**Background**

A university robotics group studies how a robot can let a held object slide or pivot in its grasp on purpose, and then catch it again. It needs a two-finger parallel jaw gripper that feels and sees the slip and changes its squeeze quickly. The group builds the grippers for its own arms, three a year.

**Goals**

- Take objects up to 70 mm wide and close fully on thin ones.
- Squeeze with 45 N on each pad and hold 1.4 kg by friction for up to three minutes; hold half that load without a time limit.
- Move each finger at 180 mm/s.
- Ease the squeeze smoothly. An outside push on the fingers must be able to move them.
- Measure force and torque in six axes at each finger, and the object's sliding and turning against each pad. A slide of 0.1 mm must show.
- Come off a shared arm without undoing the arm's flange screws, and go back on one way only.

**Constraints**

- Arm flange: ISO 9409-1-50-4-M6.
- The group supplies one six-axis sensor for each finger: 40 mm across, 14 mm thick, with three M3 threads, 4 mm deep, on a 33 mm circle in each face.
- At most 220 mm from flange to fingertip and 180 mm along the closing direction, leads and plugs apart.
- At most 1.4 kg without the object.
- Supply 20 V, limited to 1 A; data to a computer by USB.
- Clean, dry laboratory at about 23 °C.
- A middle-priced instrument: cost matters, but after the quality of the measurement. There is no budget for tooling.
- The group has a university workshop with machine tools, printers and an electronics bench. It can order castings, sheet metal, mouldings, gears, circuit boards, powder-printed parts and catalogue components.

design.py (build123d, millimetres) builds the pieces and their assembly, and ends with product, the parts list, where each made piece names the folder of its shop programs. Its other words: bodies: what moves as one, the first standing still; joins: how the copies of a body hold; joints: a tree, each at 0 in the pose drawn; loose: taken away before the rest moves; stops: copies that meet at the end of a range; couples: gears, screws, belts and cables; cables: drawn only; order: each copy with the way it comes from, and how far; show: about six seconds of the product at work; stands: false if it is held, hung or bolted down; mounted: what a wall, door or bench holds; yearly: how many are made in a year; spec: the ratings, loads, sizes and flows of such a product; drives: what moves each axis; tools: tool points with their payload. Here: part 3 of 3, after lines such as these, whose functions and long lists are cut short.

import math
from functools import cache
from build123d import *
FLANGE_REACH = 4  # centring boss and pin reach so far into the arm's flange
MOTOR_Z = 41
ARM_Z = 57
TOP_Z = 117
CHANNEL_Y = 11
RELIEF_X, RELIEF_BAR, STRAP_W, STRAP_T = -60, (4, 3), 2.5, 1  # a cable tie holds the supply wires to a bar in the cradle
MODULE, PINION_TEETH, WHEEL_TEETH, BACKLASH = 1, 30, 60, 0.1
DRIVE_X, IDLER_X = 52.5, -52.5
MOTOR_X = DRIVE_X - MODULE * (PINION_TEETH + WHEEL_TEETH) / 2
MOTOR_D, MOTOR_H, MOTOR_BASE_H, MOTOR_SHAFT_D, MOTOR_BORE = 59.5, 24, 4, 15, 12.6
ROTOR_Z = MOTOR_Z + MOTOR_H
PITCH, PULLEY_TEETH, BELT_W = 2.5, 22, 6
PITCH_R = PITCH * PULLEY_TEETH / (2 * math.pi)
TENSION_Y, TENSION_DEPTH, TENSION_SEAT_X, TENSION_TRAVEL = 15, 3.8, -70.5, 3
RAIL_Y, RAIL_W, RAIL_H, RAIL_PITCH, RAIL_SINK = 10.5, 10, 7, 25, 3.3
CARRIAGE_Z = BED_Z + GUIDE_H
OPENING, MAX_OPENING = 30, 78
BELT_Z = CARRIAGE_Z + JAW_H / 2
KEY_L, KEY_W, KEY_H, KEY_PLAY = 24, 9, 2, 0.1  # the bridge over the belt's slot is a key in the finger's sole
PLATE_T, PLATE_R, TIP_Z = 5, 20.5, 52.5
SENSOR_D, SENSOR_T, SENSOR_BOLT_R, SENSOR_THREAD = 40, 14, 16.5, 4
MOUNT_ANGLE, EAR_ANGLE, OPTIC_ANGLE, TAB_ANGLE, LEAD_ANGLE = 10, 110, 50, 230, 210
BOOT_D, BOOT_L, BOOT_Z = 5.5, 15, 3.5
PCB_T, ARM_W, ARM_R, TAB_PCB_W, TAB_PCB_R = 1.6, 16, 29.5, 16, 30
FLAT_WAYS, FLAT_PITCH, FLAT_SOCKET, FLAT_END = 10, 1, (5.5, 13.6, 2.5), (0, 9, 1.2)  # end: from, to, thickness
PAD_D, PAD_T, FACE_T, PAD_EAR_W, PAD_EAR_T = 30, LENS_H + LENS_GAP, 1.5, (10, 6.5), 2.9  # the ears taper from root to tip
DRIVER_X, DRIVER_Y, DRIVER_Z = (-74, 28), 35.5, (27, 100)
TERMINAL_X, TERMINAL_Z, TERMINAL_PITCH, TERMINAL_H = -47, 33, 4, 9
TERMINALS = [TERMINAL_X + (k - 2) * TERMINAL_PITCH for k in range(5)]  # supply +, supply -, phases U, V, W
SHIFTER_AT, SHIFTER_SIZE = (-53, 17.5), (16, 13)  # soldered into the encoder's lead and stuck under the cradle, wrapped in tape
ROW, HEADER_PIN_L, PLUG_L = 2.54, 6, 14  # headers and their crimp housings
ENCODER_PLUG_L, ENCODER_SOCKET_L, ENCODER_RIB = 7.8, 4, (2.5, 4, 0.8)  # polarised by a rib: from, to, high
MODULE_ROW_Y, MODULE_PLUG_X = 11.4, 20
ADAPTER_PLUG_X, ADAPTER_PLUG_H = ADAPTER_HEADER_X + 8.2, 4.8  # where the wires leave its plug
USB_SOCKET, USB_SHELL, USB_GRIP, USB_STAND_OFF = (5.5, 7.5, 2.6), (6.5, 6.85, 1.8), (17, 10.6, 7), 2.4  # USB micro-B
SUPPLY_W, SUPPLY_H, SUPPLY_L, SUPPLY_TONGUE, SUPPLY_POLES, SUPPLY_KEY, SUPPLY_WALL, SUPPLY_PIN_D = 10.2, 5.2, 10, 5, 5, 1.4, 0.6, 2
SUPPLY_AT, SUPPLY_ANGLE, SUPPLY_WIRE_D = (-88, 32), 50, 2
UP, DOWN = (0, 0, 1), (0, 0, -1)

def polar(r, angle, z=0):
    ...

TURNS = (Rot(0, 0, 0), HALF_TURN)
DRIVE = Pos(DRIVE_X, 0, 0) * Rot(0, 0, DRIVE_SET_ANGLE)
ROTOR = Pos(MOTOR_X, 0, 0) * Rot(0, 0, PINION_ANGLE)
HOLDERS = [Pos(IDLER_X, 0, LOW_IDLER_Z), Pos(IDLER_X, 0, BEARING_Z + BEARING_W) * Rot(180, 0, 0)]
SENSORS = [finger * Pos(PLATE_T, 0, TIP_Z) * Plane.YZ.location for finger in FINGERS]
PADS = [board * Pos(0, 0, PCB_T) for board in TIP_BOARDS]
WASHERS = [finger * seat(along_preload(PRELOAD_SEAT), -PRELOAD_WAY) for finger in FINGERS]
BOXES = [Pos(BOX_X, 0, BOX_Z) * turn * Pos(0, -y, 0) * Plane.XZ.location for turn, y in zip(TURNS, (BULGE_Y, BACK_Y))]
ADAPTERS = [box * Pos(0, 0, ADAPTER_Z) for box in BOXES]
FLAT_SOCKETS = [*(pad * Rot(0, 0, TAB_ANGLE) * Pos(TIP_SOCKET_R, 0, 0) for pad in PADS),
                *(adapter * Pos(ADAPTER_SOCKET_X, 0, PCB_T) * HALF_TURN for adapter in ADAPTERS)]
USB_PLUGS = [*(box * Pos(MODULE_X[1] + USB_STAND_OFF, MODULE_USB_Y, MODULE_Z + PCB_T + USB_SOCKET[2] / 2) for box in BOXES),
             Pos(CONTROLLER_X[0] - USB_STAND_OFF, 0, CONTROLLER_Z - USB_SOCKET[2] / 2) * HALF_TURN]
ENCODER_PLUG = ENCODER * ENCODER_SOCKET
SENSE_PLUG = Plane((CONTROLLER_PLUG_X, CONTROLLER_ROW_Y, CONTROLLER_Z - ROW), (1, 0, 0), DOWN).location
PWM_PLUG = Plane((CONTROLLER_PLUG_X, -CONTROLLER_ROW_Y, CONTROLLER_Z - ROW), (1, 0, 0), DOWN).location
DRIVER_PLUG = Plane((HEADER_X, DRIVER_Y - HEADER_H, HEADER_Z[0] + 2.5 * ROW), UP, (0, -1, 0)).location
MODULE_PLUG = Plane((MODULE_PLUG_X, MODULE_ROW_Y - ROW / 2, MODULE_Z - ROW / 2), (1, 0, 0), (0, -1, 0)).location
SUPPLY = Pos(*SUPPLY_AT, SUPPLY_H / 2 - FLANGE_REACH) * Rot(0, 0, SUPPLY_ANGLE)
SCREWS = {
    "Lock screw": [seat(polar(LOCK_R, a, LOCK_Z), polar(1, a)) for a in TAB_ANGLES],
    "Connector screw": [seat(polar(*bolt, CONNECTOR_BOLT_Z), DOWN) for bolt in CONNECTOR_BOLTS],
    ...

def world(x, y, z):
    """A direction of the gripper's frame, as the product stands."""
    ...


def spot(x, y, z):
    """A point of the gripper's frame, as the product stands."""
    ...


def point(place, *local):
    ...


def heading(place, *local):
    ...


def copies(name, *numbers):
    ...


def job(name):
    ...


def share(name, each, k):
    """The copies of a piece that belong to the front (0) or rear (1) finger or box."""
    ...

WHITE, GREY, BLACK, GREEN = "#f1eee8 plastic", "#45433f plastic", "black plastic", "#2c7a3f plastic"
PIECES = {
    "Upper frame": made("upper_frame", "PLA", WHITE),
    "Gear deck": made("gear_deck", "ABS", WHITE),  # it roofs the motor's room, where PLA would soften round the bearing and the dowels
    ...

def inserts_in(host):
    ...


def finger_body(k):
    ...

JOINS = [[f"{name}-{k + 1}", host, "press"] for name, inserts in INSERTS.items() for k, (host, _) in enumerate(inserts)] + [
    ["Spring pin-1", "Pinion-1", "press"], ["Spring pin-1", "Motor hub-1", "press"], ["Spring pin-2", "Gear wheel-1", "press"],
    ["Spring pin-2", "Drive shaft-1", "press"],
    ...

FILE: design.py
for k in (0, 1):
    n = k + 1
    JOINS += [[chip, f"Velocity board-{n}", "solder"] for chip in share("Chip legs", 3, k)]
    JOINS += [[lens, chip, "press"] for lens, chip in zip(share("Lens", 3, k), share("Optical chip", 3, k))]
    JOINS += [[lens, f"Velocity board-{n}", "glue"] for lens in share("Lens", 3, k)]  # a bead of epoxy beside the lens's foot
    JOINS += [[f"Set screw-{n}", f"Pulley-{n}", "glue"], [f"Preload screw-{n}", inserts_in(f"Finger-{n}")[0][0], "glue"]]
    JOINS += [[f"Flat cable socket-{n}", f"Velocity board-{n}", "solder"], [f"Pad face-{n}", f"Pad body-{n}", "glue"],
              [f"Flat cable socket-{n + 2}", f"Adapter board-{n}", "solder"], [f"Adapter socket-{n}", f"Adapter board-{n}", "solder"],
              [f"Nine-way plug-{n + 1}", f"Sensor controller parts-{n}", "press"], [f"USB plug-{n}", f"Sensor controller parts-{n}", "press"]]


# Order of assembly

def put(names, way=None, travel=40):
    step = {"put": [names] if isinstance(names, str) else names}
    return {**step, "from": world(*way), "travel": travel} if way else step


def by_path(names, *moves):
    return {**put(names), "path": [world(*move) for move in moves]}


def group(name, *steps):
    return {"group": name, "steps": list(steps)}


def along_axes(named, travel):
    """Screws or inserts, each along its own axis; those of one direction go in one step."""
    ways = {}
    for name, place in named:
        ways.setdefault(tuple(round(v, 4) + 0.0 for v in heading(place, *UP)), []).append(name)
    return [put(names, way, travel) for way, names in ways.items()]


def drive_in(name, part=slice(None), travel=25):
    return along_axes(list(zip(job(name), SCREWS[name]))[part], travel)


def melt_in(host):
    return along_axes(inserts_in(host), 18)


def bearing(n):
    return [f"Bearing outer ring-{n}", f"Bearing inner ring-{n}"]


def holder_group(k, way):
    return group(f"holder {k + 1}", put(f"Idler holder-{k + 1}"), *melt_in(f"Idler holder-{k + 1}"), put(bearing(k + 3), way, 10),
                 *drive_in("Clamp screw", slice(k, k + 1)), put(f"Nut M2.5-{k + 1}", heading(HOLDERS[k], 0, 1, 0), 8))


def finger_steps(k):
    n, face, three = k + 1, heading(SENSORS[k], *UP), slice(3 * k, 3 * k + 3)
    back = tuple(-v for v in face)
    return [
        group(f"velocity sensor {n}", put(f"Velocity board-{n}"), put(f"Flat cable socket-{n}", face, 10),
              put(share("Optical chip", 3, k) + share("Chip legs", 3, k), back, 10), put(share("Lens", 3, k), face, 10)),
        group(f"pad {n}", put(f"Pad body-{n}"), put(f"Pad face-{n}", face, 10)),
        group(f"finger {n}", put(f"Finger-{n}"), *melt_in(f"Finger-{n}"), put(f"Preload washer-{n}", heading(WASHERS[k], *UP), 15),
              *drive_in("Preload screw", slice(k, n), 55),
              put([f"Force sensor-{n}", f"Sensor boot-{n}"], face), *drive_in("Sensor screw", three),
              put(f"@velocity sensor {n}", face), put(f"@pad {n}", face), *drive_in("Pad screw", three)),
        put(f"Toothed jaw-{n}", UP), by_path(f"@finger {n}", (0, 0, KEY_H + 0.5), heading(TURNS[k], 0, -70, 0)), *drive_in("Foot screw", slice(4 * k, 4 * k + 4))]


def box_steps(k):
    n, out, along, pair = k + 1, heading(BOXES[k], *UP), heading(BOXES[k], 1, 0, 0), slice(2 * k, 2 * k + 2)
    inward = tuple(-v for v in out)
    return [
        group(f"box {n}", put(f"Side box-{n}"), *melt_in(f"Side box-{n}")),
        group(f"module {n}", put([f"Sensor controller board-{n}", f"Sensor controller parts-{n}"]), put(f"Nine-way plug-{n + 1}", heading(BOXES[k] * MODULE_PLUG, *UP), 10)),
        group(f"adapter {n}", put(f"Adapter board-{n}"), put(f"Flat cable socket-{n + 2}", out, 10), put(f"Adapter socket-{n}", inward, 10)),
        put(f"@box {n}", out), *drive_in("Box screw", pair), put(f"@module {n}", out), put(f"@adapter {n}", out),
        by_path(f"Box lid-{n}", heading(BOXES[k], -1, 0, 0), heading(BOXES[k], 0, 0, 20)), *drive_in("Lid screw", pair), put(f"USB plug-{n}", along),
        *[put(f"Flat cable end-{i + 1}", heading(FLAT_SOCKETS[i], *RIGHT), 5) for i in (k, k + 2)]]


LEFT, RIGHT, FRONT, REAR = (-1, 0, 0), (1, 0, 0), (0, -1, 0), (0, 1, 0)
ORDER = [
    put("Upper frame-1"), *melt_in("Upper frame-1"), put(copies("Nut M3", 1, 2, 3, 4), UP),
    holder_group(0, UP), group("idler", put("@holder 1"), put("Idler shaft-1", UP), put("Pulley-2", UP), *drive_in("Set screw", slice(1, 2), 5)),
    by_path("@idler", (TENSION_TRAVEL - 0.5, 0, 0), (0, 0, 45)),
    put(["Rail-1", "Carriage-1", "Carriage caps-1"], FRONT), by_path(["Rail-2", "Carriage-2", "Carriage caps-2"], (0, 5.5, 0), (0, 0, 10.5), (0, 40, 0)),
    *[{**put(copies("Rail screw", *numbers), UP), "aside": {c: world(shift, 0, 0) for c in copies("Carriage", 1, 2) + copies("Carriage caps", 1, 2)}}
      for numbers, shift in (((1, 2, 5, 6), 15), ((3, 4, 7, 8), -15))],
    # the drive pulley slides into its nest inside the belt's loop, and the slack idler takes the loop's other end
    by_path("Pulley-1", (-25, 0, 0), (0, 0, 40)), {"put": ["Belt-1"], "in_place": "wound"},
    # the shaft is pressed into the deck's bearing on the bench; an anvil under its lower end backs it for the upper bearing
    group("drive shaft", put("Drive shaft-1"), put("Gear wheel-1", UP, 50), put("Spring pin-2", heading(DRIVE, *RIGHT), 20)),
    group("deck", put("Gear deck-1"), *melt_in("Gear deck-1"), put(bearing(1), DOWN, 10), put(copies("Dowel", 1, 2), UP, 20), put(copies("Dowel", 3, 4), DOWN, 20),
          put("@drive shaft", UP, 20)),
    put("@deck", DOWN, 60), *drive_in("Deck screw", slice(0, 2)), put(bearing(2), UP), *drive_in("Set screw", slice(0, 1), 5),
    # all four tension screws are drawn up evenly, with the belt on and both shafts in their bearings
    holder_group(1, UP), put("@holder 2", UP), *drive_in("Tension screw"),
    group("motor", put(["Motor stator-1", "Motor rotor-1"]), put("Motor hub-1", UP), *drive_in("Hub screw"), put("Pinion-1", UP),
          put("Spring pin-1", heading(ROTOR, *RIGHT), 20)),
    group("cradle", put("Cradle-1"), *melt_in("Cradle-1"), put("@motor", UP, 50), *drive_in("Motor screw")),
    put("@cradle", DOWN, 50), *drive_in("Stack screw", travel=35), *drive_in("Deck screw", slice(2, 4)),
    group("encoder", put(["Encoder-1", "Encoder sleeve-1"]), put("Five-way plug-1", LEFT, 10)),
    put("@encoder", DOWN), *drive_in("Encoder screw"),
    group("controller", put(["Controller board-1", "Controller parts-1"]), put(["Six-way plug-1", "Nine-way plug-1"], DOWN, 10)),
    put("@controller", LEFT, 55), *drive_in("Controller screw"), put("Level shifter-1", DOWN, 10),
    group("driver", put(["Driver board-1", "Driver parts-1"]), put("Driver plug-1", FRONT, 10)),
    put("@driver", REAR), *drive_in("Driver screw"), put("Supply plug-1", LEFT), {"put": ["Cable tie-1"], "in_place": "tied"},
    group("connector", put("Quick connector-1"), *melt_in("Quick connector-1")),
    put("@connector", DOWN), *drive_in("Connector screw"),
    *finger_steps(0), *finger_steps(1),  # the foot screws get their last turn with the pads shut on each other
    group("rear shell", put("Rear shell-1"), *melt_in("Rear shell-1")), put("@rear shell", REAR, 60),
    group("front shell", put("Front shell-1"), *melt_in("Front shell-1")), put("@front shell", FRONT, 60),  # the pigtail's plug goes through its window first
    *drive_in("End screw"), *drive_in("Nose screw"), *drive_in("Long tie screw", travel=35), *drive_in("Short tie screw", travel=35),
    *box_steps(0), *box_steps(1), put("USB plug-3", LEFT), put("Supply socket-1", heading(SUPPLY, *RIGHT), 10),
    group("arm plate", put("Arm plate-1"), put(["Flange pin-1", *copies("Flange sleeve", 1, 2, 3, 4)], DOWN, 15)),
    put("@arm plate", DOWN), *drive_in("Lock screw"),
    put("Held box-1", UP, 100),
]


# Cables

def stop(at, way=None, body="frame"):
    return [body, spot(*at), world(*way)] if way else [body, spot(*at)]


def end_on(place, at, way, body="frame"):
    return stop(point(place, *at), heading(place, *way), body)


def run(*corners):
    """Stops on the frame through these corners, each heading from the one before to the next."""
    return [stop(b, tuple((Vector(c) - Vector(a)).normalized())) for a, b, c in zip(corners, corners[1:], corners[2:])]


def cable(d, finish, first, corners, last, carried=0):
    """From the stop first through the corners to the stop last; so many corners are carried along by the first stop's body."""
    back = lambda s: (-s[1][1], s[1][0], s[1][2] - FLANGE_REACH)
    between = run(back(first), *corners, back(last))
    return {"d": d, "finish": finish, "through": [first, *([first[0], *s[1:]] for s in between[:carried]), *between[carried:], last]}

def flat_cable(k):
    body, tip, box = ("front finger", "rear finger")[k], FLAT_SOCKETS[k], FLAT_SOCKETS[k + 2]
    loop = [point(TURNS[k], *p) for p in FLAT_LOOPS[k]]
    mouth = (FLAT_END[1], 0, FLAT_SOCKET[2] / 2)
    line = [Vector(p) for p in (point(tip, *mouth), *loop, point(box, *mouth))]
    start, ways = Vector(heading(tip, 0, 1, 0)), []
    for way in range(FLAT_WAYS):
        y, corners = (way - (FLAT_WAYS - 1) / 2) * FLAT_PITCH, []
        for i, (a, b, c) in enumerate(zip(line, line[1:], line[2:])):
            along, hint = (c - a).normalized(), start + (Vector(DOWN) - start) * (i / (len(loop) - 1))
            corners.append(tuple(b + (hint - along * hint.dot(along)).normalized() * y))
        ways.append(cable(FLAT_PITCH, "white plastic", end_on(tip, (mouth[0], y, mouth[2]), RIGHT, body), corners, end_on(box, (mouth[0], y, mouth[2]), LEFT)))
    return ways


FLAT_LOOPS = [[(-48, -46, 113), (-63, -58, 100), (-73, -64, 85), (-66, -58, 76), (-52, -53, 75)],
              [(-42, -47, 106), (-58, -61, 92), (-73, -69, 82), (-80, -61, 77), (-68, -57.5, 75)]]
BUNDLE, BUNDLE_WAY = (112, 68, 0), (0.6, 0.8, 0)


def in_bundle(across, z):
    return stop((BUNDLE[0] + BUNDLE_WAY[1] * across, BUNDLE[1] - BUNDLE_WAY[0] * across, z), BUNDLE_WAY)


def sensor_lead(k, corners, last):
    boot = end_on(SENSORS[k], polar(SENSOR_D / 2 - 1 + BOOT_L, LEAD_ANGLE, BOOT_Z), polar(1, LEAD_ANGLE), ("front finger", "rear finger")[k])
    return cable(3.8, "black rubber", boot, corners, last, carried=1)


def usb_lead(k, corners, last):
    return cable(3.5, "black rubber", end_on(USB_PLUGS[k], (USB_GRIP[0] + 7, 0, 0), RIGHT), corners, last)


def terminal(k, way):
    return stop((TERMINALS[k], DRIVER_Y - TERMINAL_H + 1.5, TERMINAL_Z), way)


def supply_wires(k, finish):
    """One pole: the pigtail from the driver to its plug, and the lead from the socket to the bundle."""
    pole = lambda x: end_on(SUPPLY, (x, (k - 0.5) * SUPPLY_POLES, 0), RIGHT)
    y, z = -CHANNEL_Y - (k + 0.5) * SUPPLY_WIRE_D, ARM_Z - SUPPLY_WIRE_D / 2
    inside = [(-55 + 3 * k, 14, 32), (-51 + 2 * k, -k, 33 - 2 * k), (-45 + k, y + 3.5, 38 - k), (-43, y, 45.5), (-45.5, y, 52), (-52, y, z - 0.7), (RELIEF_X, y, z), (-68, y, z - 1.5),
              (-75.5, y - 1, 50.5), (-90 - 2 * k, -11 - 2 * k, 36 + 2 * k), (-100 - 5 * k, 4 + 3 * k, 12)]
    outside = [(x, y + 2.5 * k, z) for x, y, z in ((-60, 48, -2.2), (-30, 47, -2), (10, 42, 4), (50, 35, 6), (72, 35, 6), (94, 48, 5))]
    return [cable(SUPPLY_WIRE_D, finish, terminal(k, FRONT), inside, pole(-SUPPLY_L)), cable(SUPPLY_WIRE_D, finish, pole(SUPPLY_L), outside, in_bundle(1 - 2.5 * k, 4.5))]


def phase_wire(k):
    y = 2 * (k - 1)
    corners = [(-36, y, MOTOR_Z + 1), (-47 + 2.5 * k, 6 + k, 38), (TERMINALS[k + 2] - 1, 18, 34)]
    return cable(1.4, BLACK, stop((MOTOR_X - MOTOR_D / 2, y, MOTOR_Z + 2), LEFT), corners, terminal(k + 2, REAR))


def box_lead(adapter, box):
    """From the wire face of the adapter's plug, under the module, round into the wire face of its plug."""
    first, x = end_on(adapter, (ADAPTER_PLUG_X, 0, -ADAPTER_PLUG_H / 2), RIGHT), MODULE_PLUG_X
    corners = [(-11, -2.5, 9.6), (1, -8.5, 9), (x - 7, -11, 9.4), (x - 2, -8.9, 10.2)]
    return cable(2, "grey plastic", first, [point(box, *p) for p in corners], plug_end(box * MODULE_PLUG, DOWN))


def plug_end(place, way, length=PLUG_L):
    return end_on(place, (0, 0, length), way)


def shifter_end(x, side, way):
    return stop((SHIFTER_AT[0] + x, SHIFTER_AT[1] + side * (SHIFTER_SIZE[1] - ROW) / 2, ARM_Z - PCB_T - 0.6), way)


# Supply rails
#   20 V, 1 A: fused bench supply with the stop switch in its lead -> red and black wires -> two-pole connector -> driver's terminals 1 and 2
#   5 V, 0.5 A, three times: the computer's USB ports -> controller (which feeds the encoder) and both sensor controllers
#   3.3 V: the controller's regulator -> driver logic and level shifter; each sensor controller's regulator -> its velocity board, 60 mA
# Loads and sensors
#   motor: driver's terminals 3 to 5, three phase wires of 0.5 mm2; driver: six PWM lines, 3.3 V and ground from the controller
#     on an eight-core lead, a nine-way plug at the controller and a ten-way plug at the driver
#   encoder: one five-core lead with the level shifter soldered into it, from the ribbed five-way plug to the six-way plug on the controller's counter inputs
#   optical chips: ten-way flat cable, way 1 to way 1 -> adapter board -> eight-core lead -> nine-way plug on the sensor controller
#   force sensors: their own shielded leads to their interface boxes by the computer
#   there is no brake, fan or limit switch
CABLES = [
    sensor_lead(0, [(-33, -60, 102), (-31, -65, 62), (-22, -58, 20), (4, -49, 4.5), (29, -36, 2.2), (47, -15, 2.6), (61, 10, 6), (79, 29, 10), (94, 47, 9.5)],
                in_bundle(2, 9)),
    sensor_lead(1, [(17, 63, 101), (12, 71, 62), (20, 68, 20), (45, 53, 4), (72, 44, 2.4), (92, 53, 2.2)], in_bundle(-6, 2.2)),
    usb_lead(0, [(91, -45, 68.5), (101, -30, 66), (102, -10, 61), (95, 8, 42), (91, 26, 20), (97, 43, 8.5)], in_bundle(5, 6)),
    usb_lead(1, [(-78, 62, 58), (-76, 70, 28), (-52, 72, 6), (0, 58, 2.6), (40, 36, 2), (70, 30, 2), (94, 42, 2)], in_bundle(6, 2)),
    usb_lead(2, [(-119, 10, 51), (-115, 32, 26), (-88, 55, 5), (-40, 58, 2.6), (0, 52, 2), (40, 30, 2), (72, 25, 2), (99, 40, 2)], in_bundle(10, 2)),
    *supply_wires(0, "red plastic"), *supply_wires(1, BLACK),
    *map(phase_wire, range(3)),
    cable(1.6, "blue plastic", plug_end(ENCODER_PLUG, UP, ENCODER_PLUG_L), [(-24, 2, 36.5), (-33, 5.5, 37.5), (-41, 9.5, 42), (-45.5, 12, 48)], shifter_end(6.3, -1, UP)),
    cable(1.6, "blue plastic", shifter_end(-1.3, 1, DOWN), [(-54.3, 22.5, 47), (-54.2, 20.3, 40.5), (-54.1, 15, 38), (-54, 9.6, 40.5)], plug_end(SENSE_PLUG, DOWN)),
    cable(2, "grey plastic", plug_end(PWM_PLUG, UP), [(-55.7, -7.4, 39.5), (-61.5, -6.5, 36.5), (-67, -3.5, 39), (-68.7, 0.5, 44), (-68.2, 6.5, 47.6)], plug_end(DRIVER_PLUG, DOWN)),
    *map(box_lead, ADAPTERS, BOXES),
    *flat_cable(0), *flat_cable(1),
]

OPEN, SHUT = (MAX_OPENING - OPENING) / 2, -OPENING / 2
PER_MM = 360 / (PITCH * PULLEY_TEETH)  # degrees of the drive shaft for a millimetre of each finger
GEARING = WHEEL_TEETH / PINION_TEETH
MOTOR_NM, MOTOR_PEAK_NM, MOTOR_RPM = 0.2, 0.4, 400  # 20 rpm a volt gives 0.4 N m at the 1 A limit
GRIP_N, PAYLOAD_KG = 45, 1.4
PAD_MIDDLE = spot(-OPENING / 2, 0, TOP_Z + TIP_Z)

product = {
    "name": "Slip-aware parallel jaw gripper",
    "yearly": 3,
    "pieces": PIECES,
    "bodies": {
        "frame": ["Upper frame-1"],
        "front finger": finger_body(0),
        "rear finger": finger_body(1),
        "drive shaft": ["Drive shaft-1", "Gear wheel-1", "Spring pin-2", "Pulley-1", "Set screw-1", "Bearing inner ring-1", "Bearing inner ring-2"],
        "idler": ["Idler shaft-1", "Pulley-2", "Set screw-2", "Bearing inner ring-3", "Bearing inner ring-4"],
        "rotor": ["Motor rotor-1", "Motor hub-1", "Pinion-1", "Spring pin-1", "Encoder sleeve-1", *job("Hub screw")],
        "held box": ["Held box-1"],
    },
    "joins": JOINS,
    "joints": [
        {"name": "grip", "type": "slide", "on": "frame", "moves": "front finger", "at": spot(0, -RAIL_Y, CARRIAGE_Z), "axis": world(*LEFT), "range": [SHUT, OPEN]},
        {"name": "rear grip", "type": "slide", "on": "frame", "moves": "rear finger", "at": spot(0, RAIL_Y, CARRIAGE_Z), "axis": world(*RIGHT),
         "range": [SHUT, OPEN]},
        {"name": "drive shaft", "type": "hinge", "on": "frame", "moves": "drive shaft", "at": spot(DRIVE_X, 0, BELT_Z), "axis": list(UP)},
        {"name": "idler", "type": "hinge", "on": "frame", "moves": "idler", "at": spot(IDLER_X, 0, BELT_Z), "axis": list(UP)},
        {"name": "motor", "type": "hinge", "on": "frame", "moves": "rotor", "at": spot(MOTOR_X, 0, ROTOR_Z), "axis": list(UP)},
        {"name": "slip", "type": "slide", "on": "frame", "moves": "held box", "at": spot(0, 0, TOP_Z + TIP_Z), "axis": list(UP), "range": [0, 70], "loose": True},
    ],
    "stops": [{"joint": "grip", "at": SHUT, "between": ["Pad face-1", "Pad face-2"]}, {"joint": "grip", "at": OPEN, "between": ["Finger-2", "Upper frame-1"]}],
    "couples": [
        {"follows": "drive shaft", "drive": "grip", "ratio": -PER_MM, "between": ["Pulley-1", "Toothed jaw-1"], "belt": "Belt-1"},
        {"follows": "rear grip", "drive": "drive shaft", "ratio": -1 / PER_MM, "between": ["Toothed jaw-2", "Pulley-1"], "belt": "Belt-1"},
        {"follows": "idler", "drive": "drive shaft", "between": ["Pulley-2", "Pulley-1"], "belt": "Belt-1"},
        {"follows": "motor", "drive": "drive shaft", "ratio": -GEARING, "between": ["Pinion-1", "Gear wheel-1"]},
    ],
    # the force is the belt's whole pull, which the two fingers share: 45 N on each pad at the peak
    # shut in and at rest the motor rises 16 K a watt: the running torque's 3.4 W take its ABS seat to 77 C in a room of 23 C, and may stay on for good
    # the peak's 13.6 W are for three minutes from cold, or a quarter of the time; the controller sums the heat from its voltage, and eases off to the running torque
    # the belt's cords and its teeth in mesh are rated for 60 N for good, the ten teeth in each jaw for 54 N; the peak overloads the cords and pulley teeth by half
    # the controller opens with the running torque only, since one finger alone meets the stop
    "drives": [{"joint": "grip", "by": ["Motor stator-1", "Motor rotor-1"], "rated": math.floor(MOTOR_NM * GEARING * 1000 / PITCH_R),
                "peak": math.floor(MOTOR_PEAK_NM * GEARING * 1000 / PITCH_R), "speed": round(MOTOR_RPM * 6 / GEARING / PER_MM)}],
    "tools": [{"on": "Pad face-1", "at": PAD_MIDDLE, "payload_kg": PAYLOAD_KG}],
    "cables": CABLES,
    "order": ORDER,
    "show": [
        {"move": {"grip": OPEN, "slip": 70}, "seconds": 1.1},
        {"move": {"grip": SHUT}, "seconds": 1},
        {"move": {"grip": OPEN}, "seconds": 1},
        {"move": {"slip": 20}, "seconds": 0.7},
        {"move": {"grip": 0}, "seconds": 0.7},
        {"move": {"slip": 0}, "seconds": 1.5, "steady": True},
    ],
    "stands": False,  # it is bolted to an arm
    "mounted": ["Arm plate-1"],
    "spec": {"grams": 1230, "volts": 20, "watts": 20, "mates": [["Arm plate-1", "PCD 50"]],
             "loads": [{"on": f"Pad body-{k + 1}", "newtons": GRIP_N, "way": world(*heading(pad, *DOWN)), "at": spot(*point(pad, 0, 0, PAD_T - FACE_T))}
                       for k, pad in enumerate(PADS)]},
}
